Wine estates with narrow, trellised rows need the strip under their vines weeded several times a season, on slopes where drivers are scarce and a tractor beside the row is too wide. They want an autonomous electric straddle tractor: a driverless machine that passes over one row, works both sides at once with interchangeable tools, and turns on a short headland.

A small farm-machinery works will build 60 a year, each to order for one estate. Its trade is cutting, folding and welding plate. Its milling machine can't take a whole chassis, and it has no press tools for body panels.

The machine works outdoors in soil, dust and rain, and is washed down.

| Need | Target or limit |
|---|---|
| Vine row to pass over | 1,600 mm high, 400 mm wide |
| Existing wheel lanes | 1,100 mm between centres |
| Tyres stocked by dealers | 320/65 R16, eight studs on a 275 mm circle |
| Size, wheels straight | at most 3,900 long, 1,950 wide, 2,300 mm high |
| Mass with weeding tools | at most 2,600 kg |
| Tools | 250 kg each side, 600 mm vertical travel |
| Tool fixing | M16 at 50 mm pitch, along at least 1,000 mm |
| Weeding | each side cuts 20 mm past the row line and spares the trunks |
| Speed | 6 km/h |
| Slope along the row | 45% |
| Headland | turns about its own centre |
| Rough ground | one wheel on a 100 mm bump, all four still loaded |
| Work between charges | 10 h at a mean 5.5 kW |
| Air temperature | −5 to 45 °C |
| People | stops before any hard part touches them, at any speed |

---

**What the slope and the row ask**

I size for 2,800 kg: the machine with 250 kg of tools on each side. That is 27.5 kN, or 6.9 kN a wheel on the level. On 45% (24.2°) the slope takes 27.5 × 0.41 = 11.3 kN, and soft ground about 1.3 kN more. With the mass centre about 1 m up, a downhill wheel carries about 8.5 kN.

Nothing may cross the row below 1,600 mm, so through axles and low cross-members are out. The two halves can only meet overhead.

**Where the mass goes**

| Choice | Alternative | Why it loses |
|---|---|---|
| Two side pods, packs inside, joined by two arches | Packs on a deck over the row | Their middle rises from 1.22 to about 1.95 m, which lifts the mass centre by 360 × 0.73 / 2,300 = 0.11 m on a 1.1 m track |
| Four steered wheels | Fixed wheels, skid steering | Scrub resists with 27.5 × 0.8 × 1.26 = 28 kN m; the wheels give 15.1 × 0.55 = 8 kN m |
| Four sprung legs | Rigid legs | A bump lifts a wheel clear and twists the arches |
| Tool lift on parallel arms | Vertical slide | 680 mm of stroke plus guide length needs about 960 mm of clean track beside the soil |

Each pod has a lift in the middle with the electrical bay outboard of it, a battery before and behind these, and a steering tower at each end.

**Pulling and holding**

A motor and an 80:1 planetary hub sit in each wheel. 22 N m × 80 × 0.88 gives 1,550 N m lasting, so four wheels pull 4 × 1,550 / 0.411 = 15.1 kN. With full grip about 2.5 kN is left for tools on the steepest slope, but the uphill wheels carry only 4.0 kN each. At a grip of 0.6 the four give 2 × 2.4 + 2 × 3.8 = 12.4 kN, short of the 12.6 needed before any tool pulls. At 6 km/h the motor turns at 3,100 rpm. The hub is rated at 2,000 N m against a peak of 1,720. Spring-applied brakes of 23 N m hold 23 × 80 × 4 / 0.411 = 17.9 kN.

**Turning on the spot**

Turning about the centre needs 66° at each wheel; the legs have ±120°. A standing tyre resists with about 0.8 × 6.9 kN × 0.113 m = 620 N m. The gearmotor gives 190 N m through an 18:72 gear pair, about 700 N m after losses, and twice that at peak.

The wheel hangs from a crossed roller bearing. Peak drive force, 4.2 kN at 0.97 m below it, gives an equivalent load of 4.2 + 2 × 4.05 / 0.2275 + 0.44 × 6.9 = 43 kN, against 173 kN static.

A leg with its bumpers sweeps a 541 mm radius. That is less than half the track, so left and right legs can turn independently, but only clear of the vines.

On a 45% headland the turn puts the machine across the slope, and it tips at 0.55 / 1.0 = 55% even before its springs lean. Each pod therefore has a two-axis slope sensor, read by its safety controller. The navigation computer is to begin no turn on a slope above a limit, which a tilt test has yet to set, and the safety controllers stop the machine if it leans sideways past that limit; whether the estate can level steeper headlands has yet to be asked.

**Keeping four wheels down**

Each hub carrier hangs on two sliding 40 mm rods, with 45 mm of bump and 35 mm of rebound. At peak drive and full rebound a rod sees 1.34 kN m fore and aft and 0.78 kN m across, about 250 MPa against a yield of 750 for heat-treated 42CrMo4; fatigue at the clamps has to be worked out. Two springs a leg give 2 × 37.7 = 75 N/mm.

**Joining the halves**

I estimate 3.8 kN m of twist in an arch crown when a wheel is blocked. An open channel would reach about 1,600 MPa. Closed by a 4 mm back plate, the box sees 3.8 × 10⁶ / (2 × 15,900 × 4) = 30 MPa. The back is therefore structural, and a separate cover hides the cables. What its hand holes (60 mm at the crown, 150 × 240 in the legs) add to that stress is still to be calculated.

**Lifting and weeding**

The arms are 600 mm long and swing ±34.5°. With 310 kg of tool and carriage the cylinder must pull 10.0 kN at the top, 9.6 kN in the middle and 9.3 kN at the bottom; it gives 20 kN.

A blade reaching 420 mm turns on a shank with its own bushes, so its gearmotor gives only torque. A sprung feeler ahead of it meets the trunk and signals the blade to swing back. The left unit stands 400 mm behind the right, since both blades cross the row line. A shear pin limits what a stump can put on the drive to about 640 N m, twice the gearmotor's peak; whether its gears stand that is to be tested. If not, it needs a 6 mm pin, which shears at about 390.

**What 60 a year allows**

| Pieces | Material | Process, and what it asks |
|---|---|---|
| Frame plates, arches, forks, lifts | S355 | laser or plasma, folded, welded; flat parts, few bends |
| Sills, rails, posts | S355 | sawn tube and bar |
| Bearing floors | S355 | plasma-cut; bearing seat milled on the loose plate |
| Rod guides, motor housings | aluminium 6061-T6 | turned and bored |
| Guide rods, motor shafts, steering gears | 42CrMo4 | turned; ground or hobbed |
| Pinions | 16MnCr5 | hobbed, case hardened |
| Blades | 450 HB wear steel | laser-cut, edge ground |
| Body panels | ASA | thermoformed and routed; draft and round edges |

A pod frame doesn't fit the mill. Each steering bearing therefore sits under a loose 15 mm floor, screwed up by ten M12 screws over peel-off shims that take up weld distortion. The rod guides are shimmed to a gauge in the same way.

I buy the hubs, brakes, steering and blade gearmotors, slewing bearings, cylinders, packs, drives, cameras, slope sensors and safety controllers. The packs, drives, control units and cameras are IP67. That doesn't cover wash-down jets, and the gearmotors and cylinders have no rating yet: all need one for jets.

**Leads that must move**

Wheel leads drop through the hollow steering gear into a duct under the fork head, 27 mm above the tyre at full bump. From there they hang in free bows that take the suspension's travel. The pod harness runs outside the packs.

**Building and reaching it**

Legs are built on the bench and hung from their bearings. Each lift hangs on two shoulder screws while its six M16 bolts go in. The pods are then set at the track, and each arch goes on with eight M12 bolts. The outer panels come last. A pack lifts out once its cover is off, its floor screws are out and two leads are unplugged.

**Check against the brief**

| Target | Verdict |
|---|---|
| Row 1,600 × 400 | met: 1,797 under the arches; at least 446 wide, at the lift leads |
| Lanes, tyres | met: 1,100 mm; 320/65 R16, 8 × 275 mm |
| Size | met: 3,530 × about 1,750 × 2,061 mm |
| Mass 2,600 kg | to be weighed; the aim is 2,050 kg, my estimate 2,300 kg with both blade units, before the larger packs |
| 250 kg, 600 mm | travel met: 680 mm, about 630 of it before the rail meets the ground, though the blade units can use only the upper half; the cylinder has twice the pull needed; arms, pins and mast to be tested |
| Tool fixing | met: 23 holes over 1,100 mm |
| 20 mm past the row line | met at 24 mm with the machine centred; its steering error is to be tested |
| Trunks spared | to be tested |
| 6 km/h | not shown: winding data must prove 3,100 rpm under load on low packs |
| 45% slope | missed with full tools at a grip of 0.6: 12.4 of 12.6 kN; the wheel motors need more lasting torque, and uphill wheels' grip is to be tested |
| Own-centre turn | met on level ground; slope limit to be tested |
| 100 mm bump | met by calculation on level ground: about 25 mm a leg, a change of 1.9 kN; with full tools two legs reach their stops and the other two lose about 2.2 of 6.9 kN; the same sum is due for the 45% slope |
| 10 h | 60 × 0.95 = 57 kWh against 55 with new packs run down to 3%, to be tested; missed once they lose 4% |
| −5 to 45 °C | to be tested; panel slots allow ±3 mm, but a 1.6 m ASA panel outgrows steel by about 3 mm at 45 °C and more in the sun, for which slots and seams must be sized |
| People | missed: the rubber edges work by calculation up to 0.2 m/s, but not at 6 km/h, and don't cover the pods' full width or sides |

The last is the main weakness. From 0.2 m/s downhill the machine stops in 0.2 × 30 ms + 0.2² / (2 × 1.34) = 21 mm, and the rubber edges leave 32 mm after they trip. From 6 km/h it needs over a metre and depends on cameras that aren't safety-rated. The edges also cover only 376 mm before and behind each wheel, not the pods' full width or the blades. It may work only in plots closed to people. Safety-rated sensors must find a person anywhere round it, blades included, in time to stop from 6 km/h, and the pods need rubber edges of their own over their full width and along their outer sides, which swing sideways in a turn. Leaves may trip the sensors, which has to be tested.

Other trade-offs:
- Full tools sink the springs by 24 mm, so a 100 mm bump reaches the rubber stops.
- Charging ends at 95%, which leaves little for battery ageing: a loss of 4% misses the 10 h. The packs need more capacity, worked out for their service life, the cold and a reserve, and will weigh more; whether they still fit their bays is to be checked.
- The motor lead's bow has only about 3 mm to spare at rebound; the duct must be enlarged for a longer one.

**Not yet safe near people or across a slope**

The person sensors, pod edges, larger packs and stronger wheel motors aren't in the model below yet. All four hold up its release, and so does the tilt test that sets the turning limit.

design.py (build123d, millimetres) builds the pieces and their assembly, and ends with product, the parts list, where each made piece names the folder of its shop programs. Its other words: bodies: what moves as one, the first standing still; joins: how the copies of a body hold; joints: a tree, each at 0 in the pose drawn; stops: copies that meet at the end of a range; loops: pins that close a linkage; couples: gears, screws, belts and cables; rolls: how it runs on the floor; springs: their two ends; cables: drawn only; order: each copy with the way it comes from, and how far; show: about six seconds of the product at work; along: threaded on before the wire is fixed; digs: goes into the ground; yearly: how many are made in a year; spec: the ratings, loads, sizes and flows of such a product; drives: what moves each axis; tools: tool points with their payload; tolerances: datums, sizes and fits that matter, by piece. Part 1 of 6:

FILE: design.py
"""X across, y forward, z up."""
import functools
import math

from build123d import *


TRACK, WHEELBASE, TYRE_D, TYRE_W = 1100, 2520, 822, 320
AXLE_Z, STEER_X, STEER_Y = TYRE_D / 2, TRACK / 2, WHEELBASE / 2
CLEAR = {3: 3.4, 4: 4.5, 5: 5.5, 6: 6.6, 8: 9, 10: 11, 12: 13.5, 16: 17.5}  # clearance holes, ISO 273 medium
PITCH = {3: 0.5, 4: 0.7, 5: 0.8, 6: 1, 8: 1.25, 10: 1.5, 12: 1.75, 16: 2, 20: 2.5}
CIRCLIPS = {30: (1.5, 28.6, 1.6, 5, 3.5, 2, 4.2), 45: (1.75, 42.5, 1.85, 6.7, 4.7, 2.5, 5.6)}  # DIN 471: thickness, groove, its width, lug, back, plier hole, gap
SHIM, SHIM_D = 2, 24  # peel-off shims, one under each screw, take up what welding leaves out of true
ON_FLOOR = (Align.CENTER, Align.CENTER, Align.MIN)
HANGING = (Align.CENTER, Align.CENTER, Align.MAX)
UP, DOWN, OUT, IN, FORE, AFT = (0, 0, 1), (0, 0, -1), (1, 0, 0), (-1, 0, 0), (0, 1, 0), (0, -1, 0)


def sin(degrees):
    return math.sin(math.radians(degrees))


def cos(degrees):
    return math.cos(math.radians(degrees))


def grid(us, vs):
    return [(u, v) for u in us for v in vs]


def pairs(points):
    return [(side * u, v) for side in (1, -1) for u, v in points]


# ---- Bodywork. Sizes are those of the front right quarter; faces are given on the outside, for a skin of SKIN.
SKIN, SEAM = 3, 1.5
POD_IN, POD_LOW, POD_END, DECK_Z, SEAM_Z = 268, 980, 1610, 1585, 1535
FLANK_X, SKIRT_X, SKIRT_Z = 772, 750, 790
POD_SECTION = [(POD_IN, 740), (SKIRT_X, 740), (SKIRT_X, 1075, 900), (FLANK_X, 1330, 900), (FLANK_X, 1560, 105), (560, DECK_Z, 300), (288, DECK_Z, 40), (POD_IN, 1528)]
TAPER_Y, TAPER_R, TAPER_ANGLE = 1100, 2800, 12  # the flank curves in toward the end
CHIN_PLAN = [(200, -40), (900, -40), (900, 1050), (705, 1572, 30), (630, 1625), (200, 1625)]
WHEEL_ARCH = [(700, SKIRT_Z - 40), (760, SKIRT_Z), (915, 960, 60), (1140, POD_LOW, 300), (1700, POD_LOW), (1700, SKIRT_Z - 40)]
CREASES = [(FLANK_X, 1362, 1020, 13), (SKIRT_X, 965, 850, 10)]  # flank, height, half length, depth
PANEL_X, CAP_Y, SHELL_Y, BROW_Z = 640, 1190, 1450, 1552
EAR_R, HUMP_R, SHELL_R, POCKET_R, POCKET_RIM_R = 22, 20, 13, 14, 8
EAR = [[(884, 1300, 1505), (751, 1365, 1147), (705, 1590, 1150)],  # outer face
       [(FLANK_X, 1165, 1500), (884, 1280, 1505), (751, 1365, 1147)],  # back
       [(757, 1612, 1510), (620, 1612, 1540), (884, 1300, 1520)],  # top
       [(757, 1612, 1420), (668, 1612, 1150), (790, 1586, 1420)],  # lower rim
       [(758, 1612, 1400), (758, 1612, 1500), (800, 1582, 1450)],  # upper rim
       [(0, 1200, BROW_Z), (500, 1200, BROW_Z), (0, 1600, BROW_Z)],  # brow
       [(0, 1620, 1500), (500, 1620, 1500), (0, 1615, 1560)],  # lip
       [(258, 1200, 1500), (258, 1600, 1500), (264, 1200, 1560)],  # tunnel side
       [(258, 1200, 1000), (750, 1070, 1000), (258, 1200, 1500)], [(0, 1200, 1060), (500, 1200, 1060), (0, 1600, 1060)]]
TAIL = ((730, DECK_Z), (1200, 1660))  # the hump runs out on the deck: y, z
HUMP = [[(320, 1200, 1680), (320, 1400, 1680), (690, 1300, 1654)],  # top
        [(0, 1392, 1672), (500, 1392, 1672), (0, 1562, BROW_Z)],  # front
        [(308, 1200, 1680), (308, 1500, 1680), (272, 1200, SEAM_Z)],  # tunnel side
        [(698, 1385, 1654), (768, 1330, 1535), (738, 1540, 1535)],  # outer side
        [(700, 1230, 1654), (768, 1260, 1535), (625, 900, 1585)],  # outer side of the tail
        [(0, *TAIL[0]), (500, *TAIL[0]), (0, *TAIL[1])],  # tail
        [(306, 1180, 1665), (283, 1150, 1570), (385, 760, DECK_Z)],  # inner side of the tail
        [(0, 1200, 1490), (500, 1200, 1490), (0, 1400, 1490)]]
# End shell: edges of its front outline (x, z), drafted 3 degrees toward the open back.
SHELL_DRAFT, RIM_Y, BOWL_Y, CHIN_Y, POCKET_Y = 3, 1606, 1535, 1592, 1480
SHELL_EDGES = {"inner": ((274, 1000), (274, 1500)), "top": ((274, 1525), (560, 1525)), "corner": ((580, 1524), (745, 1486)), "upper": ((747, 1400), (747, 1480)),
               "slant": ((747, 1420), (659, 1150)), "lower": ((660, 1150), (657, 990)), "bottom": ((274, 988), (650, 988))}
BROW_RAMP, CHIN_RAMP = ((RIM_Y, 1478), (BOWL_Y, 1425)), ((CHIN_Y, 1115), (BOWL_Y, 1290))  # y, z
CHEEK_RAMP = [(706, RIM_Y, 1440), (648, RIM_Y, 1200), (636, BOWL_Y, 1420)]
POCKET_MOUTH, POCKET_FLOOR = (365, 618, 1235, 1428), (440, 586, 1325, 1400)  # x0, x1, z0, z1
POCKET_SIDE, POCKET_SILL = [(622, 1540, 1200), (622, 1540, 1400), (630, 1610, 1200)], [(400, 1540, 1228), (600, 1540, 1228), (400, 1610, 1205)]
END_STOP, FLANK_STOP, STOP_SINK = (600, 1036), (97, 1218), 14  # buttons: x, z on the end and y, z on the flank
LIGHT_PATH, LIGHT_W, LIGHT_H, LEDS = [(323, 1503), (580, 1501, 400), (723, 1468, 45), (723, 1410, 150), (676, 1235)], 17, 6, 22
LIGHT_LEAD, END_CAMERA, EAR_CAMERA, WALL_CAMERA, LIFT_PLUG = (340, 1503), (515, 1363), (822, 1440), (1248, 1433), (508, 1440)  # x or y, and z
SHELL_SCREWS = [(END_CAMERA[0] + i * 54, END_CAMERA[1] + j * 20) for i in (-1, 1) for j in (-1, 1)]
BROW_SCREWS = [(345, 1577), (520, 1577)]
EAR_SCREWS, CAP_EAR_SCREW, EAR_POST, TAB_T = [(822, 1350), (772, 1485)], (790, 1270), (783, 1400), 5  # x, y on the ear's top
COVER_SLOPE, CAP_SLOPE = (POD_SECTION[-1], POD_SECTION[-2][:2]), (HUMP[2][2][::2], HUMP[2][0][::2])  # the tunnel sides: x, z
COVER_EDGE_SCREWS, COVER_EDGE_Z, CAP_EDGE_SCREW, SEAM_SCREW = (490, 975), 1547, (1332, 1605), (55, 60)  # the last: down the deck's slope, y
FLAP, FLAP_T, HINGE, HINGE_SCREWS = (292, 392, 1062, 1190), 3, (40, 5, 11), grid((-12.5, 12.5), (-12.5, 12.5))  # x0, x1, z0, z1; square, leaf, barrel
PANEL_HOLE, LEAD_HOLE, STOP_HOLE, CAMERA_HOLE, WALL_POCKET = 12, 7.5, 22.5, 20.5, 25  # panel holes let the plastic grow; 22.5 to IEC 60947-5-1
HOOD_X, HOOD_HALF, HOOD_Z, HOOD_DRAFT, HOOD_SHOULDER = 410, 113, 1590, 4, 1690
HOOD_PROFILE = [(-387, HOOD_Z), (-380, 1690), (-305, 1780), (50, 1762), (339, 1705), (347, HOOD_Z)]  # y, z
HOOD_MIDDLE, HOOD_PITCH, HOOD_SCREW_UP = -10, 310, 26
HOOD_SCREWS = [HOOD_MIDDLE + k * HOOD_PITCH for k in (-1, 0, 1)]
RECESS_X, RECESS_Y, RECESS_Z = 303, 1150, 1330
WALL_POCKETS = [(1195, 1300, 1372, 1486), (445, 570, 1385, 1486)]  # sensor and lift plug: y0, y1, z0, z1
VENT_AT, VENT_SLOT, VENT_PITCH, VENT_COUNT = (680, 1375), (44, 7), (56, 16), (5, 7)
ARCH_NOTCH = [(320, 1150), (686, 1150), (686, 1381, 8), (320, 1363, 8)]
EAR_TRIM, TRIM_CUTTER = [(762, 1382), (843, 1235)], 16  # takes off the thin edge where the seam runs over the ear
EAR_RECESS = ((1358, 1590, 1030, 1288), (1410, 1475, 1175, 1245), 790, 732)  # mouth and floor (y0, y1, z0, z1), and the x of each; its walls slope
LIFT_NOTCH = [(200, -40), (527, -40), (527, 419, 12), (200, 419)]
WALLS = {"side": 3, "cover": 3.4, "cap": 3.1, "shell": 3, "wall": 3.25, "hood": 2.85}  # as formed

# ---- Side frame, in the front right quarter
FRAME_Z, BAY_Y, BAY_T, TOWER_Y, TOWER_T, TOWER_END = 985, 420, 5, 1000, 5, 1446
OUTER_SILL, TOP_RAIL = (680, FRAME_Z, 60, 80, 3), (690, 1400, 60, 60, 3)  # x, z, width, height, wall
INNER_SILL, INNER_RAIL = (RECESS_X + SKIN, FRAME_Z, 40, 40, 3), (POD_IN + SKIN, 1490, 40, 40, 3)
INNER_END, POST_HOLES, BRACE_Z, BRACE_ANGLE = 1440, (1010, 1237.5, 1465), 1235, 32
BRACE_L = (TOWER_Y - BAY_Y - BAY_T) / cos(BRACE_ANGLE)
RIVET_HOLE, RIVET_HEAD, RIVET_L, RIVET_THREAD = 9, 11, 13, 6.5  # countersunk rivet nut M6, as set
RAIL_HOLES, SILL_HOLES, STUB_Y, STUB_TOP, STUB_HOLES = (470, 932.5, 1395), (470, 955), 1185, 1075, (1010, 1050)
WALL_HOSTS = {"Inner rail": [(POD_IN, y, INNER_RAIL[1] + 20) for y in RAIL_HOLES], "Inner sill": [(RECESS_X, y, FRAME_Z + 20) for y in SILL_HOLES], "Corner post": [(POD_IN, INNER_END - 20, z) for z in POST_HOLES],
              "Wall stub": [(POD_IN, STUB_Y, z) for z in STUB_HOLES]}
WALL_SCREWS = sum(WALL_HOSTS.values(), [])
BRACKET_HOLE, UPPER_BRACKETS, LOWER_BRACKETS, DECK_BRACKET_X, DECK_REACH = 47, (100, 900), (100, 650), 470, 16
BRACKET_T, BRACKET_SLOT, CORNER_HOLE, CORNER_Y = 3, (15, 9.5), 34, 1428  # the slots let the side panel grow
FLOOR_T, RING_RECESS, CHEEK_T, CHEEK_X, SPINE_X, SPINE_T = 15, 4, 5, (330, 703), 535, 4
FLOOR_TOP, WALL_Y, WALL_T, WALL_SHOULDER = FRAME_Z - RING_RECESS + FLOOR_T, 1435, 5, 1400
TOWER_FLOOR_T, FLOOR_GAP, FLOOR_NOTCH = 10, 3, (670, 1042)  # the bearing floor is screwed up to the tower floor, clear of the other plates
TOWER_FLOOR_TOP = FLOOR_TOP + SHIM + TOWER_FLOOR_T
SPINE_Z, BAY_FLOOR_T, BAY_DRAINS, LIFT_POST_Z = (1010, 1572), 3, grid((555, 665), (-400, 400)), (1010, 1550)
LANE_X, SIGNAL_LANES, POWER_LANES = (666, 699), (1100, 1386), (1464, 1516)  # the harness runs outside the batteries, which lift out past it
CHARGE_PORT, PORT_SCREWS = (296, 388, 1064, 1188), grid([356], (1080, 1170))  # x0, x1, z0, z1
BATTERY = (352, 674, 464, 990, 450)  # x0, x1, y0, y1, height
BATTERY_BOLTS, BELLY_X, BELLY_Y, BELLY_SCREWS = grid((390, 636), (510, 944)), 515, 860, (-90, -30, 30, 90)
BELLY_LEAD, BELLY_WAY, CHEEK_WAY, CHEEK_HOLE = (684, 1026), 16, (1220, 1372), 40
INVERTER, STEER_DRIVE, BOARD_BOX = (1165, 1395, 1110, 1315, 80), (1150, 1265, 1130, 1310, 50), (1277, 1427, 1170, 1290, 56)  # y0, y1, z0, z1, depth
POWER_BOX, CONTROL_BOX, SAFETY_BOX, MOUNT_INSET, FLANGE_T = (40, 380, 1068, 1396, 135), (-400, -190, 1068, 1302, 80), (-160, 0, 1068, 1302, 80), 15, 4
SLOPE_SENSOR = (565, 655, -115, -45, 32)  # on the bay floor, under the safety controller: x0, x1, y0, y1, height
BOARD, BOARD_HOLES, BOARD_LIFT = (110, 80, 1.6), grid((-50, 50), (-35, 35)), 12
SOCKETS = {"CONTROL": (-42, 25), "INVERTER": (-21, 28), "STEERING": (0, 28), "SAFETY": (31, 27), "LIGHT": (46, -3),  # on the board
           "STOP": (-39, -27), "LEADING EDGE": (-20, -29), "TRAILING EDGE": (-7, -29), "BODY BAR": (9, -29), "RELAYS": (30, -29), "BRAKE": (48, -22)}
SOCKET_H = 7
LID_SCREWS = grid((-68, 68), (-53, 53))

# ---- Arch: u across, v up its face from the feet, w out of the face
ARCH_LEAN, ARCH_FOOT, ARCH_T, ARCH_DEEP, BAND_T = 25, (1425, 1530), 5, 120, 4
ARCH = Plane((0, *ARCH_FOOT), IN, (0, cos(ARCH_LEAN), sin(ARCH_LEAN))).location
ARCH_FACE = [(325, 348, 130), (325, 0), (682, 0), (682, 115, 200), (578, 519, 45)]
ARCH_EYE, ARCH_HOLE = (540, 472), (457, 370)
OUTER_BAND, INNER_BAND = [(672, 0), (672, 125), (608, 370), (465, 488)], [(333, 0), (333, 280), (255, 356)]
ARCH_SCREWS = [(640, 60), (590, 335), (445, 458), (150, 458), (25, 470), (150, 386), (285, 386), (365, 250), (365, 60)]
LEG_HOLE, CROWN_HOLE = (425, 575, 60, 300, 60), 60  # in the back, under the cover
KNEE_R = 80  # eases the back's notches at the inner band's bends
FOOT_T, SEAT_T, FOOT_BOLTS, FOOT_WAY, FOOT_HOLE, BAND_WAY = 12, 12, grid((355, 650), (-30, -104)), (500, -66), 56, 30
SHELF_Z, SHELF_Y, SHELF_HALF, AERIAL_X, AERIAL_Y = 1995, 1108, 280, 195, 1154
HATCH_U, HATCH, HATCH_SCREWS = 372, (130, 96), grid((-45, 45), (-33, 33))

# ---- Leg: x outward from the steering axis, y along the tyre, z from the ground
HEAD_Z, HEAD_T, FACE_T, END_T, FORK_LOW = 932, 15, 10, 10, 755
HEAD_TOP = HEAD_Z + HEAD_T
GUIDE_X, GUIDE_Y, GUIDE_SQUARE, GUIDE_D, GUIDE_Z = -227, 170, 80, 70, (580, 925)
FORK_IN, FORK_HALF = GUIDE_X - GUIDE_SQUARE / 2 - SHIM, GUIDE_Y + GUIDE_SQUARE / 2 + SHIM  # the guides are shimmed to a gauge of two parallel rods
WINDOW_Y, STRIP_HALF, NIPPLE_Z, NIPPLE_THREAD_L = 128, 38, 730, 8
GUIDE_NECK, NECK_HOLE = 60, 62  # a guide's neck stands through the head, under a cap
DUCT_PATH, DUCT_T, DUCT_R, DUCT_HOLE = [(62, HEAD_Z), (38, 897), (-159, 897), (-186, 870), (-186, 640)], 3, 6, 18  # keeps the cables from the tyre
DUCT_TIE_X, GUARD_LEAD_X = -140, -203  # where the cables are tied in the duct, and where the thin ones enter the motor's guard
STRIP_COVER, STRIP_SCREWS, CLIP_SCREWS, GUSSET_SCREW = (35, 600, 852), pairs([(27, 612), (27, 840)]), pairs([(27, 880)]), (40, 878)
GUIDE_BORE, GUIDE_THREAD, CLAMP_THREAD, BLOCK_THREAD = 42, 20, 15, 18
GUIDE_BOLT, END_BOLTS, FACE_BOLTS = 26, (783, 826, 869, 912), (769, 812, 855, 898)
GUSSET_FROM, GUSSET_ANGLE, GUSSET_L = -172, 18, 338
ROD_D, ROD_Z, GUIDE_BUSH, UPPER_BUSH_Z, WIPER = 40, (400, 893), (44, 40), 824, (50, 7)
CLAMP_Z, CLAMP_L, CLAMP_GAP, CLAMP_SCREWS, CLAMP_SEAT = 472.5, 105, 1, grid((-30, 30), (-37.5, -12.5, 12.5, 37.5)), 18
BLOCK_DEEP, BLOCK_BOLTS, BLOCK_DOWELS, DOWEL, DOWEL_DEEP = 50, grid([-34], (-20, 20)), grid([-34], (-40, 40)), (12, 30), 17
BUMP, REBOUND, BUMP_RING, RUBBER_BORE = 45, 35, 10, ROD_D - 1.2
DAMPER_Y, DAMPER_Z, DAMPER_EYE, SPRING_Z = 88, (555, 895), 24, (593, 850)
SPRING_WIRE, SPRING_D, SPRING_COILS, SPRING_FREE = 10, 72, 11, 305
CARRIER_X, CARRIER_T, GUARD_DEEP, GUARD_LID_T = GUIDE_X + GUIDE_SQUARE / 2, 15, 90, 3
DAMPER_X, DAMPER_BOSS = (FORK_IN + CARRIER_X) / 2, (16.5, 38)
GUARD_PATH, GUARD_SCREWS, GUARD_WAY, GUARD_HOLE = [(0.5, 522), (80, 522), (116, 486), (116, 288), (2, 232)], pairs([(92, 482), (85, 300)]) + [(0, 508)], 23, 16
BUMPER_PIPE, LID_PIPE = (35, 4), (12, 2.5)
BUMPER_T, BUMPER_BOLTS, BUMPER_TUBE, BUMPER_X, BUMPER_END_T = 20, [(146, 297), (146, 335)], (447, 372), (CARRIER_X, TYRE_W / 2), 6
EDGE_X, EDGE_Y, EDGE_Z, EDGE_RAIL_T, FLAT_T = (-210, 166), (450, 505), (317, 353), 8, 6  # the edge covers all the steel's width, and stands 38 ahead of it
EDGE_MIDDLE, EDGE_SCREWS, EDGE_LEAD = sum(EDGE_Z) / 2, (-145, -10, 125), -172

# ---- Wheel drive, along the axle from the tyre's middle
MOTOR_D, MOTOR_X, STATOR_D, STATOR_X, ROTOR_BORE, ROTOR_D = 212, (-165, -54), 165, (-149, -89), 98, 119
TIE_CIRCLE, TIES, BRAKE_X, BRAKE_L, BRAKE_CIRCLE, BRAKE_THREAD = 190, 8, -190, 54.9, 132, 12
MOTOR_BEARING, BEARING_X, SHAFT_X, SHAFT_END, KEY, KEYS_X = (25, 52, 15), (-180, -76), (-269, -25), 20, (6, 18), (-202, -40)
KEY_SEAT, SHIELD_PILOT = SHAFT_END / 2 - 3.5, 150
SEAL, SEAL_LIP, SEALS_X = (35, 7), 30, (-189.6, -58.5)  # DIN 3760: outside, width
MOTOR_PLUG_X, PLUG_D, PLUG_FLAT, LEAD_POCKET = -140, 32, 103, (44, 93, -120)  # the pocket leads the winding's ends to the plug: width, radius, end
HUB_RATIO, CARRIER_RATIO, SPINDLE_T = 80, 6.2, 20
WHEEL_X, WHEEL_CIRCLE, WHEEL_STUDS, WHEEL_PILOT, HUB_D, HUB_END = 30, 275, 8, 221, 212, 140  # 8 x 275 with a 221 bore, as on farm wheels
STUD_D, STUD_L, STUD_HOLE = 18, 36, 21.5  # M18 x 1.5, as that pattern has
LUG_ROOT, LUG = 310, [(-84, -12), (-48, -12), (52, 90), (112, 180), (56, 180), (2, 104), (-84, 14)]  # a lug's foot: along the tread, across it
RIM_D, RIM_W, DISC_T, LUGS = 406, 254, 10, 18  # W10 x 16 rim

# ---- Steering
RING, RING_CIRCLES, RING_BOLTS, RING_SINK, ROLLER = (160, 227.5, 295, 35), (184, 270), 12, (17.5, 10.8), 14  # bolted crossed roller bearing: bore, pitch circle, outside, width
RING_SEATS, RING_PILOT, RING_LOW, RING_SEAT_T = (212, 243), RING[2] + 0.2, FRAME_Z - RING[3], 8  # each seat touches its own ring only
MODULE, BACKLASH, GEAR_TEETH, PINION_TEETH, GEAR_Z, PINION_Z = 4, 0.2, 72, 18, (1014, 1044), (1009.5, 1047)
PINION_Y = -MODULE * (GEAR_TEETH + PINION_TEETH) / 2
CABLE_WAY, BRIDGE_Z, BRIDGE_T, PILLAR_D, PILLARS = 64, 1065, 10, 32, grid((-85, 85), [152]) + grid((-100, 100), (-162, -215))  # the bridge slides on its screws to set the backlash
GEARMOTOR_PILOT, GEARMOTOR_CIRCLE, PINION_BORE, SHAFT_SHOULDER, READER_SCREWS = 110, 130, 32, 14, [(-9, 66), (9, 66)]  # size 115 planetary flange
PINION_KEY, PINION_KEY_TO = 10, PINION_BORE / 2 + 3.3  # DIN 6885
GEARMOTOR_TOP = BRIDGE_Z + BRIDGE_T
PINION_HUB, PINION_TOP = 50, GEARMOTOR_TOP - SHAFT_SHOULDER
COLLAR_D, COLLAR_TOP, SPIGOT_D, SPIGOT_L, GEAR_WEB = 79.9, GEAR_Z[1] + 12, RING[0] - 0.06, 8, 10
STEER_RANGE, STOP_POSTS, POST_D, POST_L = 120, [(120, 127), (120, -127)], 25, 43
FLOOR_DRAINS = grid((-165, 115), (-188, 165))  # they also hold the floor down for milling
FLOOR_BOLTS, FLOOR_WINDOW = grid((-197, 137), (-185, -85, 85)) + grid((-45, 45), (-237, 157)), (-178, 121, -220, 140)

# ---- Tool lift, on the right, half lowered; y, z
LIFT_X, LIFT_T, LIFT_HALF, LIFT_LOW, LIFT_BOLT_Y, LIFT_BOLTS = (300, 520), 6, 418, 1000, 400, (1050, 1140, 1440)
HANGER_Z, HANGER, KEYHOLE_DROP = 1500, (16, 30, 24, 10), 22  # the lift hangs on two shoulder screws while it is bolted: shoulder, its length, head, its height
PIVOT_Y, PIVOT_Z, ARM_L, STROKE = -310, (1060, 1340), 600, 680
MAST_Y, ARM_SWING = PIVOT_Y + ARM_L, math.degrees(math.asin(STROKE / 2 / ARM_L))
PIN_D, PIN_HOLE, PIN_END, BOSS_D, PIVOT_D, LIFT_BUSH, RETAINER_L, RETAINER_T = 30, 30.3, 24, 50, 65, (34, 20), 55, 6
HORN_L, HORN_ANGLE, RAM_X, RAM_BASE, LIFT_LEAD = 190, -65, 372, (350, 1440), (318, 1525)
RAIL_X, RAIL_T, RAIL_Z, RAIL_Y, RAIL_PITCH, RAIL_HOLE_COUNT = (434, 500), 8, 365, 640, 50, 23
CARRIAGE = [(-485, 315, 10), (665, 315, 15), (695, 395, 20), (535, 590, 200), (410, 760, 300), (362, 920, 400), (360, 1090, 300), (332, 1376, 38), (250, 1376, 38), (216, 1090, 300), (210, 890, 400),
            (170, 710, 400), (95, 560, 250), (-115, 460, 400), (-485, 417, 20)]
CARRIAGE_WINDOW = [(105, 425, 18), (450, 425, 18), (470, 460, 20), (350, 620, 30), (250, 620, 30)]
WEB_L, WEBS = 230, [((604, 488), 129.4), ((386, 795), 106.7), ((351, 1035), 90.7), ((198, 800), 77.5), ((-340, 422), 6.6)]  # middle, slope
ARM_STRIP, ARM_STRIP_UP, ROOF_Z, ROOF_T = (25, 6), 36, 1580, 4
BOSS_BORE, SPACER_PIPE, TOOL_PIPE, GROMMET_D = 32, (35, 2), (25, 4), 30
LIFT_PINS = [(PIVOT_Y, z) for z in PIVOT_Z] + [RAM_BASE]
HORN_TIP = (PIVOT_Y + HORN_L * cos(HORN_ANGLE), PIVOT_Z[1] + HORN_L * sin(HORN_ANGLE))
RAIL_GAP = RAIL_X[1] - RAIL_X[0] - 2 * RAIL_T
TIE_Y, FRONT_TIE_Z, REAR_TIE_Z, FRONT_TABS, REAR_TABS, TIE_TAB = 375, (1020, 1380), (LIFT_LOW, ROOF_Z), (1085, 1230), (1180, 1335, 1500), 60  # the tabs stand through the lift's face
CROSS_PIN, PIN_RING_T, PIN_PLAY, PIN_TIP, PIN_HOLLOW = (PIVOT_Y, 1510), 2.5, 0.2, 9, (16, 25)  # a long pin stands PIN_TIP out of the lift's back, for a support ring and a circlip
LONG_PINS, PIN_CLIP_AT = LIFT_PINS + [CROSS_PIN], LIFT_X[1] - LIFT_X[0] + PIN_RING_T + PIN_PLAY
PIVOT_TUBE_L, END_TUBE_L = LIFT_X[1] - LIFT_X[0] - 2 * LIFT_T - 2, RAIL_GAP - 2
RAM_SPACERS = [(LIFT_X[0] + LIFT_T + 0.5, RAM_X - END_TUBE_L / 2 - 0.5), (RAM_X + END_TUBE_L / 2 + 0.5, LIFT_X[1] - LIFT_T - 0.5)]
POST_MIDDLE = sum(LIFT_POST_Z) / 2
LIFT_COVER, LIFT_COVER_SCREWS = [(-335, 1587, 4), (-140, 1420, 15), (10, 1420, 15), (255, 1587, 4)], [(-285, 1568), (195, 1568)]
TYPE_PLATE, TYPE_SCREWS = (-272, -202, 1195, 1280), grid((-265, -209), (1202, 1273))

# ---- Under-vine blade and trunk feeler
BLADE_AT, SHELF_TOP, BLADE_BOLTS, BLADE_Z, BLADE_L, BLADE_ANGLE = (342, 290), 290, (5, 9), (10, 18), 420, 215
BLADE_STAGGER = 8  # rail holes by which the left unit stands behind the right, so that the blades can cross the row line
BLADE_CIRCLE, SHANK_TOP, SHANK_PIN_Z, FEELER_AT, FEELER_Z = 110, 276, 232, (300, 385), 180
SHANK_D, SHANK_COLLAR, SHANK_SOCKET, SHANK_FOOT, SHANK_THREAD = 45, 55, 70, 20, 15
SHANK_PIN, PIN_SLOT, SHELF_T, GUSSET_Y = (8, 45), 11, 8, 72  # the pin shears at about twice the motor's peak torque
SHANK_BUSH, BUSH_FLANGE, SHANK_RING_T, SHANK_PLAY = (50, 26), (58, 2.5), 3, 0.5  # flanged bush: outside, length; its flange
HOUSING_D, HOUSING_BORE, HOUSING_Z, HOUSING_FLANGE, FLANGE_STOCK, DRIFT_HOLE = 70, 48, (100, SHELF_TOP - SHELF_T), (112, 11), 1, 12
MOTOR_PILOT, PILOT_L, PILOT_RECESS = 60, 12, 18  # the gearmotor's spigot stands through the bracket into the housing
BUSH_RECESS = 38  # the lower bush sits so far up that one boring bar reaches both seats
SHANK_RING_Z = HOUSING_Z[1] - PILOT_RECESS + BUSH_FLANGE[1]
BRACKET_HALF, BLADE_GUARD_H, BLADE_SCREWS, BLADE_HALF, BLADE_BEVEL = 125, 250, grid((-24, 24), (-13, 13)), 38, 15
FEELER_D, FEELER_ANGLE, FEELER_BEND, FEELER_R, FEELER_FEEDS = 8, 200, 60, 150, (245, 190)  # the blade turns 1.3 times as far, and the tail holds it back until the trunk has passed


# ================================================================ Sketch and feature helpers
def ring_of(diameter, count, start=0, centre=(0, 0)):
    """Points on a bolt circle."""
    return [(centre[0] + diameter / 2 * cos(start + 360 * k / count), centre[1] + diameter / 2 * sin(start + 360 * k / count)) for k in range(count)]


def both_ways(half):
    """An outline that is symmetric about its second axis, from its right half."""
    return half + [(-p[0], *p[1:]) for p in reversed(half) if p[0]]


def moved_left(corners, distance, closed):
    """Corners (u, v) or (u, v, radius) of the path that runs parallel, so far to the left."""
    points, out = [Vector(*c[:2]) for c in corners], []
    for k, point in enumerate(points):
        before, after = (point - points[k - 1]).normalized(), (points[(k + 1) % len(points)] - point).normalized()
        if not closed:
            before, after = after if k == 0 else before, before if k == len(points) - 1 else after
        new = point + Vector(0, 0, 1).cross(before + after) * distance / (1 + before.dot(after))
        out.append((new.X, new.Y, *[r - distance * math.copysign(1, before.cross(after).Z) for r in corners[k][2:]]))
    return out


def outline(corners, inset=0):
    """A face from corners (u, v) or (u, v, radius)."""
    area = sum(a[0] * b[1] - b[0] * a[1] for a, b in zip(corners, corners[1:] + corners[:1]))
    corners = moved_left(corners if area > 0 else corners[::-1], inset, True)
    face = Face(Wire.make_polygon([c[:2] for c in corners]))
    for corner in corners:
        if len(corner) > 2:
            face = face.fillet_2d(corner[2], [face.vertices().sort_by_distance((*corner[:2], 0))[0]])
    return face


def window(u0, u1, v0, v1, radius):
    return [(u0, v0, radius), (u1, v0, radius), (u1, v1, radius), (u0, v1, radius)]


def plate(corners, thickness, holes=(), windows=(), nuts=(), into=DOWN):
    """A flat plate about z = 0. holes: (diameter, points); windows: outlines; nuts: points of rivet nuts, which are set the way 'into'."""
    with BuildPart() as part:
        with BuildSketch():
            add(outline(corners))
            for cut in windows:
                add(outline(cut), mode=Mode.SUBTRACT)
            for diameter, points in holes:
                with Locations(*points):
                    Circle(diameter / 2, mode=Mode.SUBTRACT)
        extrude(amount=thickness / 2, both=True)
        if nuts:
            add(rivet_holes([(u, v, -into[2] * thickness / 2) for u, v in nuts], into), mode=Mode.SUBTRACT)
    return part.part


def bent_section(path, thickness, radius):
    """The section of a bent sheet. The path is one of its faces; the metal lies to the left of it."""
    turns = [(b[0] - a[0]) * (c[1] - b[1]) - (b[1] - a[1]) * (c[0] - b[0]) for a, b, c in zip(path, path[1:], path[2:])]
    near = [path[0], *[(*p, radius + thickness * (turn > 0)) for p, turn in zip(path[1:], turns)], path[-1]]
    return outline(near + moved_left(near, thickness, False)[::-1])


def turned(profile):
    """A solid of revolution about z from corners (diameter, z)."""
    with BuildPart() as part:
        with BuildSketch(Plane.XZ):
            add(outline([(c[0] / 2, *c[1:]) for c in profile]))
        revolve(axis=Axis.Z)
    return part.part


def sleeve(bore, outside, length, edge=0.5):
    """A tube from z = 0 with its four edges chamfered."""
    c = 2 * edge
    return turned([(bore + c, 0), (outside - c, 0), (outside, edge), (outside, length - edge), (outside - c, length), (bore + c, length), (bore, length - edge), (bore, edge)])


def drills(diameter, depth, points, into):
    """Cutters for holes that start at the points and go the way 'into'."""
    return [Solid.make_cylinder(diameter / 2, depth, Plane(origin=p, z_dir=into)) for p in points]


def tapped(size, depth, points, into):
    """Cutters for blind threads: the thread, and the tapping drill three pitches deeper."""
    core, pitch = size - PITCH[size], PITCH[size]
    hole = turned([(0, 0), (size, 0), (size, depth), (core, depth), (core, depth + 3 * pitch), (0, depth + 3 * pitch + 0.3 * core)])
    return [Plane(origin=p, z_dir=into) * hole for p in points]


def rivet_holes(points, into):
    """Cutters for the countersunk holes of rivet nuts."""
    hole = turned([(0, 0), (RIVET_HEAD, 0), (RIVET_HOLE, (RIVET_HEAD - RIVET_HOLE) / 2), (RIVET_HOLE, 5), (0, 5)])
    return [Plane(origin=p, z_dir=into) * hole for p in points]


def block(x0, x1, y0, y1, z0, z1):
    return Solid.make_box(x1 - x0, y1 - y0, z1 - z0, Plane((x0, y0, z0)))


def circlip_groove(d, start):
    """The cutter for a DIN 471 groove in a shaft along z."""
    _, groove, wide, *_ = CIRCLIPS[d]
    return turned([(groove, start), (d + 2, start), (d + 2, start + wide), (groove, start + wide)])


def other_hand(part):
    with BuildPart() as mirrored:
        add(part.mirror(Plane.YZ))
    return mirrored.part


def box_tube(width, height, wall, length, *holes):
    """Rectangular tube along z, about its middle. holes: (point, way) of rivet nuts in one wall."""
    with BuildPart() as tube:
        with BuildSketch():
            RectangleRounded(width, height, 2 * wall)
            RectangleRounded(width - 2 * wall, height - 2 * wall, wall, mode=Mode.SUBTRACT)
        extrude(amount=length / 2, both=True)
        for point, way in holes:
            add(rivet_holes([point], way), mode=Mode.SUBTRACT)
    return tube.part


def round_tube(outside, wall, length):
    with BuildPart() as tube:
        with BuildSketch():
            Circle(outside / 2)
            Circle(outside / 2 - wall, mode=Mode.SUBTRACT)
        extrude(amount=length)
    return tube.part


def gear_outline(teeth):
    """An involute spur gear of MODULE, 20 degrees, with a tooth on +x and the root that a hob leaves."""
    pitch, base = MODULE * teeth / 2, MODULE * teeth / 2 * cos(20)
    half = (math.pi * MODULE / 2 - BACKLASH) / 2 / pitch + math.tan(math.radians(20)) - math.radians(20)
    tip_round = 0.25 * MODULE
    drop = 1.25 * MODULE - tip_round
    aside = math.pi * MODULE / 4 + BACKLASH / 2 - drop * math.tan(math.radians(20)) - tip_round / cos(20)
    root = []
    for lean in (0, 20, 38, 52, 62, 70):
        slide = drop * math.tan(math.radians(lean))
        u, v = slide + tip_round * sin(lean), pitch - drop - tip_round * cos(lean)
        root.append((math.hypot(u, v), math.pi / teeth - math.atan2(u, v) + (slide - aside) / pitch))
    radii = [root[-1][0] + (pitch + MODULE - root[-1][0]) * (k / 5) ** 1.5 for k in range(6)]
    flank = [(r, half - math.tan(math.acos(base / r)) + math.acos(base / r)) for r in radii[1:]]
    spot = lambda r, a: Vector(r * math.cos(a), r * math.sin(a))
    side = root + flank
    tooth = [Edge.make_spline([spot(r, -a) for r, a in side]), Edge.make_three_point_arc(*[spot(flank[-1][0], k * flank[-1][1]) for k in (-1, 0, 1)]),
             Edge.make_spline([spot(r, a) for r, a in side[::-1]]), Edge.make_line(spot(*root[0]), spot(root[0][0], 2 * math.pi / teeth - root[0][1]))]
    return Face(Wire([edge.rotate(Axis.Z, 360 * k / teeth) for k in range(teeth) for edge in tooth]))


# ================================================================ Bodywork: thermoformed ASA
# Each form is a function of 'depth', how far under the outside it lies: SKIN is the tool's face.
def faceted(facets, inside, radius, depth):
    """The convex body round the point 'inside' that the facets (three points each) bound, with all its edges rounded."""
    core = block(-2000, 2000, -2000, 2500, 0, 2500)
    for a, b, c in ([Vector(*p) for p in facet] for facet in facets):
        normal = (b - a).cross(c - a).normalized()
        normal *= math.copysign(1, normal.dot(a - Vector(*inside)))
        core = core.split(Plane(origin=a - normal * radius, z_dir=normal), Keep.BOTTOM)
    return core.offset_3d([], radius - depth, kind=Kind.ARC)


def dish(mouth, floor, level, sunk, axis, radius, depth, *limits):
    """The cutter for a pocket with sloping walls. mouth, floor: (u0, u1, z0, z1); it lies across 'axis' and sinks from 'level' to 'sunk'."""
    point = (lambda u, w, z: (u, w, z)) if axis == "y" else (lambda u, w, z: (w, u, z))
    rim, low = ([point(r[i], w, r[j]) for i, j in ((0, 2), (1, 2), (1, 3), (0, 3))] for r, w in ((mouth, level), (floor, sunk)))
    above = level + math.copysign(2 * radius + 60, level - sunk)
    lid = [point(u, above, z) for u, z in ((0, 0), (500, 0), (0, 500))]
    inside = point((floor[0] + floor[1]) / 2, level, (floor[2] + floor[3]) / 2)
    return faceted([low[:3], lid, *[(rim[k - 1], rim[k], low[k]) for k in range(4)], *limits], inside, radius, -depth)


def pocketed(form, pocket, depth):
    """The form with a pocket whose rim is rounded, so that the hot sheet follows it."""
    cut = form - pocket
    return cut.fillet(POCKET_RIM_R - depth, new_edges(form, pocket, combined=cut))


def square(u, z, half):
    return u - half, u + half, z - half, z + half


def crease(flank, height, half_length, sunk, depth):
    """The cutter for a line along the flank that fades out toward both ends."""
    vee = outline([(flank - sunk, height - 2 * sunk, 40), (flank + 2 * sunk, height + 6 * sunk), (flank + 2 * sunk, height - 330)], -depth)
    return Solid.extrude(Plane.XZ.offset(25) * vee, Vector(sunk, half_length, 0) * 1.2)


@functools.cache
def pod_form(depth):
    """Flank and deck, with the ear and the hump."""
    section = outline(POD_SECTION, depth)
    with BuildPart() as pod:
        add(Solid.extrude(Plane.XZ.offset(20) * section, (0, TAPER_Y + 20, 0)))
        outer_part = section.split(Plane.YZ.offset(450), Keep.TOP)
        add(Solid.revolve(Plane.XZ.offset(-TAPER_Y) * outer_part, TAPER_ANGLE, Axis((SKIRT_X - TAPER_R, TAPER_Y, 0), UP)))
        add(Solid.extrude(Plane.XZ.offset(-TAPER_Y) * section.split(Plane.YZ.offset(450), Keep.BOTTOM), (0, 200, 0)))
        add(Solid.extrude(outline(CHIN_PLAN, depth), (0, 0, 2000)), mode=Mode.INTERSECT)
        split(bisect_by=Plane(origin=(0, 1330, DECK_Z), z_dir=(0, 1, 1)), keep=Keep.BOTTOM)
        add([crease(*line, depth) for line in CREASES], mode=Mode.SUBTRACT)
        add(faceted(EAR, (600, 1400, 1400), EAR_R, depth))
        add(faceted(HUMP, (500, 1300, 1560), HUMP_R, depth))
    return pod.part


def skin(form, wall, *limits):
    """The sheet that lies on a form's tool, within the limits of its trimmed box."""
    return (form(SKIN - wall) & block(*limits)) - form(SKIN)


SIDE_BOX = (PANEL_X, 900, SEAM, POD_END, SKIRT_Z, SEAM_Z - SEAM / 2)
COVER_BOX = (200, 900, SEAM, CAP_Y - SEAM, SEAM_Z + SEAM / 2, 1700)
CAP_BOX = (200, 900, CAP_Y, 1700, SEAM_Z + SEAM / 2, 1700)
SHELL_BOX = (200, 900, SHELL_Y, 1700, 900, 1600)
WALL_BOX = (200, 400, 422, SHELL_Y - SEAM, POD_LOW, SEAM_Z - SEAM / 2)


@functools.cache
def side_form(depth):
    return pocketed(pod_form(depth), dish(*EAR_RECESS, "x", POCKET_R, depth), depth)


@functools.cache
def button_panel_form(depth):
    pocket = dish(square(*FLANK_STOP, 54), square(*FLANK_STOP, 35), SKIRT_X + 14, SKIRT_X - 8, "x", POCKET_R, depth)
    return pocketed(side_form(depth), pocket, depth)


def ear_camera_place():
    """On the back facet of the ear, looking along the flank."""
    a, b, c = (Vector(*p) for p in EAR[1])
    normal = (c - a).cross(b - a).normalized()
    x, z = EAR_CAMERA
    y = a.Y - (normal.X * (x - a.X) + normal.Z * (z - a.Z)) / normal.Y
    return Plane(Vector(x, y, z) + normal * (WALLS["side"] - SKIN), Vector(0, 0, 1).cross(normal), normal).location


def cover_screw_places(lift):
    """On the deck and on the tail of the hump, 'lift' above the tool's face."""
    rise = tail_rise()
    tail = Pos(0, TAIL[0][0], DECK_Z) * Rot(rise, 0, 0) * Pos(0, 0, -SKIN)
    tail *= Pos(0, (TOWER_Y + TOWER_T - tail.position.Y) / cos(rise) + DECK_REACH, 0)
    deck = Pos(0, BAY_Y + BAY_T + DECK_REACH, DECK_Z - SKIN)
    return [on * Pos(DECK_BRACKET_X + side * 50, 0, lift) for on in (deck, tail) for side in (-1, 1)]


def on_ear(spots, lift):
    """On the ear's top facet, 'lift' above the tool's face."""
    a, b, c = (Vector(*p) for p in EAR[2])
    normal = (b - a).cross(c - a).normalized()
    height = lambda x, y: a.Z - (normal.X * (x - a.X) + normal.Y * (y - a.Y)) / normal.Z
    return [Plane(Vector(x, y, height(x, y)) + normal * (lift - SKIN), Vector(FORE).cross(normal), normal).location for x, y in spots]


def lean_of(slope):
    (x0, z0), (x1, z1) = slope
    return math.degrees(math.atan2(x1 - x0, z1 - z0))


def on_slope(slope, y, z, lift):
    """On a tunnel side, 'lift' above the tool's face; its own y runs down the slope."""
    (x0, z0), lean = slope[0], lean_of(slope)
    return Plane((x0 + (z - z0) * sin(lean) / cos(lean), y, z), FORE, (-cos(lean), 0, sin(lean))).location * Pos(0, 0, lift - SKIN)


def on_deck(down, y, lift):
    """On the deck's outer slope, 'lift' above the tool's face."""
    (x1, z1, _), (x0, z0, _) = POD_SECTION[4:6]
    return Pos(x0, y, z0) * Rot(0, math.degrees(math.atan2(z0 - z1, x1 - x0)), 0) * Pos(down, 0, lift - SKIN)


def all_cover_screws(lift):
    return [*cover_screw_places(lift), on_deck(*SEAM_SCREW, lift), *[on_slope(COVER_SLOPE, y, COVER_EDGE_Z, lift) for y in COVER_EDGE_SCREWS]]


def all_cap_screws(lift):
    return [*[Pos(x, y, BROW_Z - SKIN + lift) for x, y in BROW_SCREWS], *on_ear([CAP_EAR_SCREW], lift), on_slope(CAP_SLOPE, *CAP_EDGE_SCREW, lift)]


def panel_holes(places, diameter=PANEL_HOLE):
    return [place * Solid.make_cylinder(diameter / 2, 14, Plane((0, 0, -6))) for place in places]


def side_panel(form):
    with BuildPart() as panel:
        add(skin(form, WALLS["side"], *SIDE_BOX))
        with BuildSketch(Plane.YZ):
            add(outline(WHEEL_ARCH))
        extrude(amount=1000, mode=Mode.SUBTRACT)
        add(panel_holes([ear_camera_place()], CAMERA_HOLE) + panel_holes(on_ear(EAR_SCREWS, 0)), mode=Mode.SUBTRACT)
    return panel.part


def make_side_panel():
    return side_panel(side_form)


def make_button_side_panel():
    with BuildPart() as panel:
        add(side_panel(button_panel_form))
        add(drills(STOP_HOLE, 100, [(800, *FLANK_STOP)], IN), mode=Mode.SUBTRACT)
    return other_hand(panel.part)


@functools.cache
def make_top_cover():
    with BuildPart() as cover:
        add(skin(pod_form, WALLS["cover"], *COVER_BOX))
        with BuildSketch():
            add(outline(LIFT_NOTCH))
        extrude(amount=2000, mode=Mode.SUBTRACT)
        add(panel_holes(all_cover_screws(0)), mode=Mode.SUBTRACT)
    return cover.part


@functools.cache
def make_corner_cap():
    with BuildPart() as cap:
        add(skin(pod_form, WALLS["cap"], *CAP_BOX))
        with BuildSketch():
            add(outline(ARCH_NOTCH))
            start, end = (Vector(point) for point in moved_left(EAR_TRIM, TRIM_CUTTER / 2, False))
            SlotCenterPoint((start + end) / 2, end, TRIM_CUTTER)
        extrude(amount=2000, mode=Mode.SUBTRACT)
        add(panel_holes(all_cap_screws(0)), mode=Mode.SUBTRACT)
    return cap.part


def shell_sides(*names):
    """The drafted facets that stand on edges of the end shell's outline."""
    facets = []
    for a, b in (SHELL_EDGES[name] for name in names):
        out = Vector(b[1] - a[1], 0, a[0] - b[0]).normalized()
        out *= math.copysign(1, out.dot(Vector(a[0] - 500, 0, a[1] - 1300)))
        back = Vector(a[0], RIM_Y - 100, a[1]) + out * 100 * math.tan(math.radians(SHELL_DRAFT))
        facets.append([(a[0], RIM_Y, a[1]), (b[0], RIM_Y, b[1]), tuple(back)])
    return facets + [across((1400, 1000), (1400, 1500))]


def across(a, b):
    """The facet through two points (y, z) that runs across the pod."""
    return [(0, *a), (500, *a), (0, *b)]


@functools.cache
def shell_form(depth):
    """A bowl under a brow, with a cheek on its outer side, a chin, and pockets for the camera and the stop button."""
    front = lambda y: across((y, 1000), (y, 1500))
    with BuildPart() as shell:
        add(faceted(shell_sides("inner", "top", "corner", "upper", "slant") + [front(BOWL_Y), across((1400, 1100), (1600, 1100))], (500, 1450, 1300), SHELL_R, depth))
        add(faceted(shell_sides("inner", "top", "corner", "upper", "slant") + [front(RIM_Y), across(*BROW_RAMP)], (500, 1450, 1480), SHELL_R, depth))
        add(faceted(shell_sides("corner", "upper", "slant") + [front(RIM_Y), CHEEK_RAMP, across((1400, 1100), (1600, 1100)), across((1400, 1500), (1600, 1500))], (700, 1450, 1420), SHELL_R, depth))
        add(faceted(shell_sides("inner", "lower", "bottom") + [front(CHIN_Y), across(*CHIN_RAMP), across((1400, 1340), (1600, 1340))], (500, 1450, 1100), SHELL_R, depth))
        add(dish(POCKET_MOUTH, POCKET_FLOOR, BOWL_Y, POCKET_Y, "y", 8, depth, POCKET_SIDE, POCKET_SILL), mode=Mode.SUBTRACT)
        add(dish(square(*END_STOP, 38), square(*END_STOP, 26), CHIN_Y, CHIN_Y - STOP_SINK, "y", 4, depth), mode=Mode.SUBTRACT)
    return shell.part


@functools.cache
def make_end_shell():
    with BuildPart() as shell:
        add(skin(shell_form, WALLS["shell"], *SHELL_BOX))
        for diameter, spots in ((STOP_HOLE, [END_STOP]), (CAMERA_HOLE, [END_CAMERA]), (PANEL_HOLE, SHELL_SCREWS), (LEAD_HOLE, [LIGHT_LEAD])):
            add(drills(diameter, 160, [(x, 1620, z) for x, z in spots], AFT), mode=Mode.SUBTRACT)
    return shell.part


@functools.cache
def wall_form(depth):
    with BuildPart() as wall:
        add(block(POD_IN + depth, 360, 380, 1490, 940, 1570))
        add(dish((200, RECESS_Y, 700, RECESS_Z), (260, RECESS_Y - 70, 760, RECESS_Z - 55), POD_IN, RECESS_X, "x", 90, depth), mode=Mode.SUBTRACT)
        for y0, y1, z0, z1 in WALL_POCKETS:
            add(dish((y0, y1, z0, z1), (y0 + 22, y1 - 22, z0 + 30, z1 - 22), POD_IN, POD_IN + WALL_POCKET, "x", 6, depth), mode=Mode.SUBTRACT)
    return wall.part


def vent_slots():
    """Middles (y, z) of the staggered vent slots."""
    return [(VENT_AT[0] + VENT_PITCH[0] * (i + j % 2 / 2), VENT_AT[1] + VENT_PITCH[1] * j) for j in range(VENT_COUNT[1]) for i in range(VENT_COUNT[0])]


@functools.cache
def make_inner_wall():
    with BuildPart() as wall:
        add(skin(wall_form, WALLS["wall"], *WALL_BOX))
        with BuildSketch(Plane.YZ):
            with Locations(*vent_slots()):
                SlotOverall(*VENT_SLOT)
            with Locations(*[spot[1:] for spot in WALL_SCREWS]):
                Circle(PANEL_HOLE / 2)
            with Locations(WALL_CAMERA, LIFT_PLUG):
                Circle(CAMERA_HOLE / 2)
        extrude(amount=400, mode=Mode.SUBTRACT)
    return wall.part


@functools.cache
def hood_form(depth):
    lean = math.tan(math.radians(HOOD_DRAFT))
    facets = [across(a, b) for a, b in zip(HOOD_PROFILE, HOOD_PROFILE[1:])] + [across((0, HOOD_Z - 40), (100, HOOD_Z - 40))]
    shoulder = HOOD_HALF - lean * (HOOD_SHOULDER - HOOD_Z)
    for side in (-1, 1):
        facets.append([(side * HOOD_HALF, 0, HOOD_Z), (side * HOOD_HALF, 100, HOOD_Z), (side * shoulder, 0, HOOD_SHOULDER)])
        facets.append([(side * shoulder, 0, HOOD_SHOULDER), (side * shoulder, 100, HOOD_SHOULDER), (side * (shoulder - 30), 0, HOOD_SHOULDER + 90)])
    return faceted(facets, (0, 0, HOOD_SHOULDER), 7, depth)


HOOD_SIDES = [Pos(0, HOOD_MIDDLE) * Rot(0, 0, turn) * Pos(HOOD_HALF, 0, HOOD_Z) * Rot(0, 90 - HOOD_DRAFT, 0) * Pos(-HOOD_SCREW_UP, 0, -SKIN) for turn in (0, 180)]


def hood_screw_places(lift):
    """On the hood's drafted sides, 'lift' above the tool's face."""
    return [side * Pos(0, y - HOOD_MIDDLE, lift) for side in HOOD_SIDES for y in HOOD_SCREWS]

HOOD_BOX = (-150, 150, -420, 400, HOOD_Z + 1, 1800)


def make_lift_hood():
    with BuildPart() as hood:
        add(skin(hood_form, WALLS["hood"], *HOOD_BOX))
        add(panel_holes(hood_screw_places(0)), mode=Mode.SUBTRACT)
    return hood.part


def make_left_top_cover():
    return other_hand(make_top_cover())


def make_left_corner_cap():
    return other_hand(make_corner_cap())


def make_left_end_shell():
    return other_hand(make_end_shell())


def chin_y(z):
    (y0, z0), (y1, z1) = CHIN_RAMP
    return y0 + max(z - z0, 0) * (y1 - y0) / (z1 - z0)


def flap_window():
    x0, x1, z0, z1 = FLAP
    return window(x0 - SEAM, x1 + SEAM, z0 - SEAM, z1 + SEAM, 3)


def hinge_place():
    """On the chin's slope, over the flap's upper edge; its own x runs up the slope."""
    (y0, z0), (y1, z1) = CHIN_RAMP
    up, z = Vector(0, y1 - y0, z1 - z0).normalized(), FLAP[3] + SEAM / 2
    return Plane(((FLAP[0] + FLAP[1]) / 2, chin_y(z), z), up, up.cross(Vector(OUT))).location


def hinge_screw_places(leaf, lift):
    """leaf: 1 on the shell, -1 on the flap."""
    return [hinge_place() * Pos(u, v, lift) for u, v in HINGE_SCREWS if u * leaf > 0]


def make_charge_end_shell():
    """The rear right one, with the opening for the charge port."""
    with BuildPart() as shell:
        add(make_end_shell())
        with BuildSketch(Plane.XZ.offset(-RIM_Y)):
            add(outline(flap_window()))
        extrude(amount=RIM_Y - BOWL_Y, mode=Mode.SUBTRACT)
        add(panel_holes(hinge_screw_places(1, 0), CLEAR[4]), mode=Mode.SUBTRACT)
    return other_hand(shell.part)


def make_charge_flap():
    """x and y as the machine's y and z, in the front right quarter; z across, from its middle."""
    x0, x1, z0, z1 = FLAP
    with BuildPart() as flap:
        extrude(bent_section([(chin_y(z), z) for z in (z0, CHIN_RAMP[0][1], z1)], FLAP_T, 4), amount=(x1 - x0) / 2, both=True)
        add([Plane.YZ.offset((x0 + x1) / 2).to_local_coords(hole) for hole in panel_holes(hinge_screw_places(-1, 0), CLEAR[4])], mode=Mode.SUBTRACT)
    return flap.part


def make_left_inner_wall():
    return other_hand(make_inner_wall())


def panel_bracket(half_width, hole, foot):
    """Bonded inside a side panel; its foot slides under a shoulder screw on the frame. x: from the panel; y: from the frame."""
    with BuildPart() as bracket:
        extrude(bent_section([(-foot, 0), (-BRACKET_T, 0), (-BRACKET_T, -55)], BRACKET_T, BRACKET_T), amount=half_width, both=True)
        with BuildSketch(Plane.XZ):
            with Locations((-hole, 0)):
                SlotOverall(*BRACKET_SLOT, rotation=90)
        extrude(amount=-BRACKET_T, mode=Mode.SUBTRACT)
    return bracket.part


def make_panel_bracket():
    return panel_bracket(50, BRACKET_HOLE, 68)


def make_corner_bracket():
    return panel_bracket(18, CORNER_HOLE, 47)


def corner_seat():
    """Under the bearing floor, where the flank has curved in."""
    turn = math.degrees(math.asin((CORNER_Y - TAPER_Y) / TAPER_R))
    return Pos(SKIRT_X - TAPER_R, TAPER_Y) * Rot(0, 0, turn) * Plane((TAPER_R - SKIN - 0.1, 0, FLOOR_TOP - FLOOR_T), OUT, FORE).location


def light_strip():
    """Flexible LED strip in a sealed profile, with a lens over each lamp."""
    with BuildPart() as strip:
        with BuildSketch():
            add(outline(moved_left(LIGHT_PATH, LIGHT_W / 2, False) + moved_left(LIGHT_PATH, -LIGHT_W / 2, False)[::-1]))
        extrude(amount=LIGHT_H / 2)
        with BuildLine(mode=Mode.PRIVATE) as path:
            FilletPolyline(*[p[:2] for p in LIGHT_PATH], radius=[p[2] for p in LIGHT_PATH[1:-1]])
        line = path.wire()
        with BuildSketch(Plane.XY.offset(LIGHT_H / 2)):
            for k in range(LEDS):
                along = line % ((k + 0.5) / LEDS)
                with Locations(line @ ((k + 0.5) / LEDS)):
                    SlotOverall(0.85 * line.length / LEDS, LIGHT_W - 6, rotation=math.degrees(math.atan2(along.Y, along.X)))
        extrude(amount=LIGHT_H / 2)
    return strip.part


# ================================================================ Side frame: welded S355
def mounts(box):
    """The four fixing points (y, z) of an electrical unit."""
    return grid((box[0] + MOUNT_INSET, box[1] - MOUNT_INSET), (box[2] + MOUNT_INSET, box[3] - MOUNT_INSET))


def frame_tube(section, length, *holes):
    return box_tube(*section[2:], length, *holes)


def make_outer_sill():
    x = SKIRT_X - SKIN - BRACKET_HOLE - OUTER_SILL[0] - OUTER_SILL[2] / 2
    return frame_tube(OUTER_SILL, 2 * TOWER_Y, *[((x, -OUTER_SILL[3] / 2, side * y), FORE) for y in LOWER_BRACKETS for side in (-1, 1)])


def make_top_rail():
    x = FLANK_X - SKIN - BRACKET_HOLE - TOP_RAIL[0] - TOP_RAIL[2] / 2
    return frame_tube(TOP_RAIL, 2 * TOWER_Y, *[((x, TOP_RAIL[3] / 2, side * y), AFT) for y in UPPER_BRACKETS for side in (-1, 1)])


def wall_tube(start, end, holes):
    return frame_tube(INNER_RAIL, end - start, *[((-INNER_RAIL[2] / 2, 0, at - (start + end) / 2), OUT) for at in holes])


def make_inner_sill():
    return wall_tube(BAY_Y + BAY_T, TOWER_Y, SILL_HOLES)


def make_inner_rail():
    return wall_tube(BAY_Y + BAY_T, INNER_END, RAIL_HOLES)


def make_corner_post():
    return wall_tube(FRAME_Z, INNER_RAIL[1], POST_HOLES)


def make_wall_stub():
    return wall_tube(FRAME_Z, STUB_TOP, STUB_HOLES)


def make_bay_brace():
    """The diagonal of a battery bay's tunnel side, mitred to the two bulkheads."""
    with BuildPart() as brace:
        add(frame_tube(INNER_SILL, BRACE_L + 60))
        for end in (-1, 1):
            split(bisect_by=Plane(origin=(0, 0, end * BRACE_L / 2), z_dir=(-end * sin(BRACE_ANGLE), 0, end * cos(BRACE_ANGLE))), keep=Keep.BOTTOM)
    return brace.part


def make_lift_post():
    with BuildPart() as post:
        Box(20, 40, LIFT_POST_Z[1] - LIFT_POST_Z[0])
        add(drills(16, 20, [(-10, 0, z - POST_MIDDLE) for z in LIFT_BOLTS], OUT) + drills(12, 20, [(-10, 0, HANGER_Z - POST_MIDDLE)], OUT), mode=Mode.SUBTRACT)
    return post.part


def make_bay_bulkhead():
    sill_top, inner = FRAME_Z + OUTER_SILL[3], INNER_SILL[0]
    edge = [(inner, FRAME_Z), (OUTER_SILL[0], FRAME_Z), (OUTER_SILL[0], sill_top), (738, sill_top), (748, TOP_RAIL[1]), TOP_RAIL[:2], (TOP_RAIL[0], POWER_LANES[0]), (LANE_X[0], POWER_LANES[0], 8),
            (LANE_X[0], 1549, 20), (545, 1572, 20), (inner + 14, 1572, 10), (inner, 1530), (POD_IN + SKIN + 1, 1530), (POD_IN + SKIN + 1, 1350), (inner, 1345)]
    return plate(edge, BAY_T, windows=[window(560, 640, 1100, 1520, 30), window(365, 490, 1080, 1500, 30), window(*LANE_X, *SIGNAL_LANES, 8)])


def make_tower_bulkhead():
    inner = INNER_RAIL[0] + INNER_RAIL[2]
    edge = [(inner, FRAME_Z), (742, FRAME_Z), (742, 1075), (756, 1390), (756, 1470, 20), (690, 1545, 20), (560, 1600, 20), (385, 1600, 20), (inner, 1545, 10)]
    return plate(edge, TOWER_T, windows=[window(375, 640, 1090, 1530, 40), window(*LANE_X, *SIGNAL_LANES, 8), window(*LANE_X, *POWER_LANES, 8)])


def make_battery_floor():
    x0, x1 = INNER_SILL[0] + INNER_SILL[2], OUTER_SILL[0]
    return plate([(x0, BAY_Y + BAY_T), (x1, BAY_Y + BAY_T), (x1, TOWER_Y), (x0, TOWER_Y)], 4, [(CLEAR[10], BATTERY_BOLTS), (4, [(BELLY_X + x, BELLY_Y) for x in BELLY_SCREWS])], [window(440, 590, 560, 800, 30)])


CABINET_SCREWS = mounts(POWER_BOX) + mounts(CONTROL_BOX) + mounts(SAFETY_BOX)


def make_spine():
    """Shuts the electrical bay off from the lift's well."""
    low, top = SPINE_Z
    return plate([(-BAY_Y, low), (BAY_Y, low), (BAY_Y, top), (-BAY_Y, top)], SPINE_T, [(CLEAR[8], CABINET_SCREWS)])


def make_bay_floor():
    """Keeps soil and spray out of the electrical bay."""
    x0, x1 = SPINE_X + SPINE_T, OUTER_SILL[0]
    return plate([(x0, -BAY_Y), (x1, -BAY_Y), (x1, BAY_Y), (x0, BAY_Y)], BAY_FLOOR_T, [(6, BAY_DRAINS), (CLEAR[6], mounts(SLOPE_SENSOR))])


INNER_POINTS, OUTER_POINTS = (ring_of(circle, RING_BOLTS, 180 / RING_BOLTS) for circle in RING_CIRCLES)


def steering_points(points):
    return [(STEER_X + x, STEER_Y + y) for x, y in points]


def floor_edge():
    """The outer side of a tower's floors, from its bend to the end."""
    return [(735, 1200), (714, TOWER_END)]


def make_tower_floor():
    """The welded rim to which the bearing floor is screwed; the steering gear and the pillars stand through it."""
    inner, back, (x0, x1, y0, y1) = INNER_RAIL[0] + INNER_RAIL[2], TOWER_Y + TOWER_T, FLOOR_WINDOW
    holes = [(CLEAR[12], steering_points(FLOOR_BOLTS)), (PILLAR_D + 8, steering_points(PILLARS)), (BELLY_WAY, [BELLY_LEAD])]
    return plate([(inner, back), (738, back), *floor_edge(), (inner, TOWER_END)], TOWER_FLOOR_T, holes, [window(STEER_X + x0, STEER_X + x1, STEER_Y + y0, STEER_Y + y1, 10)])
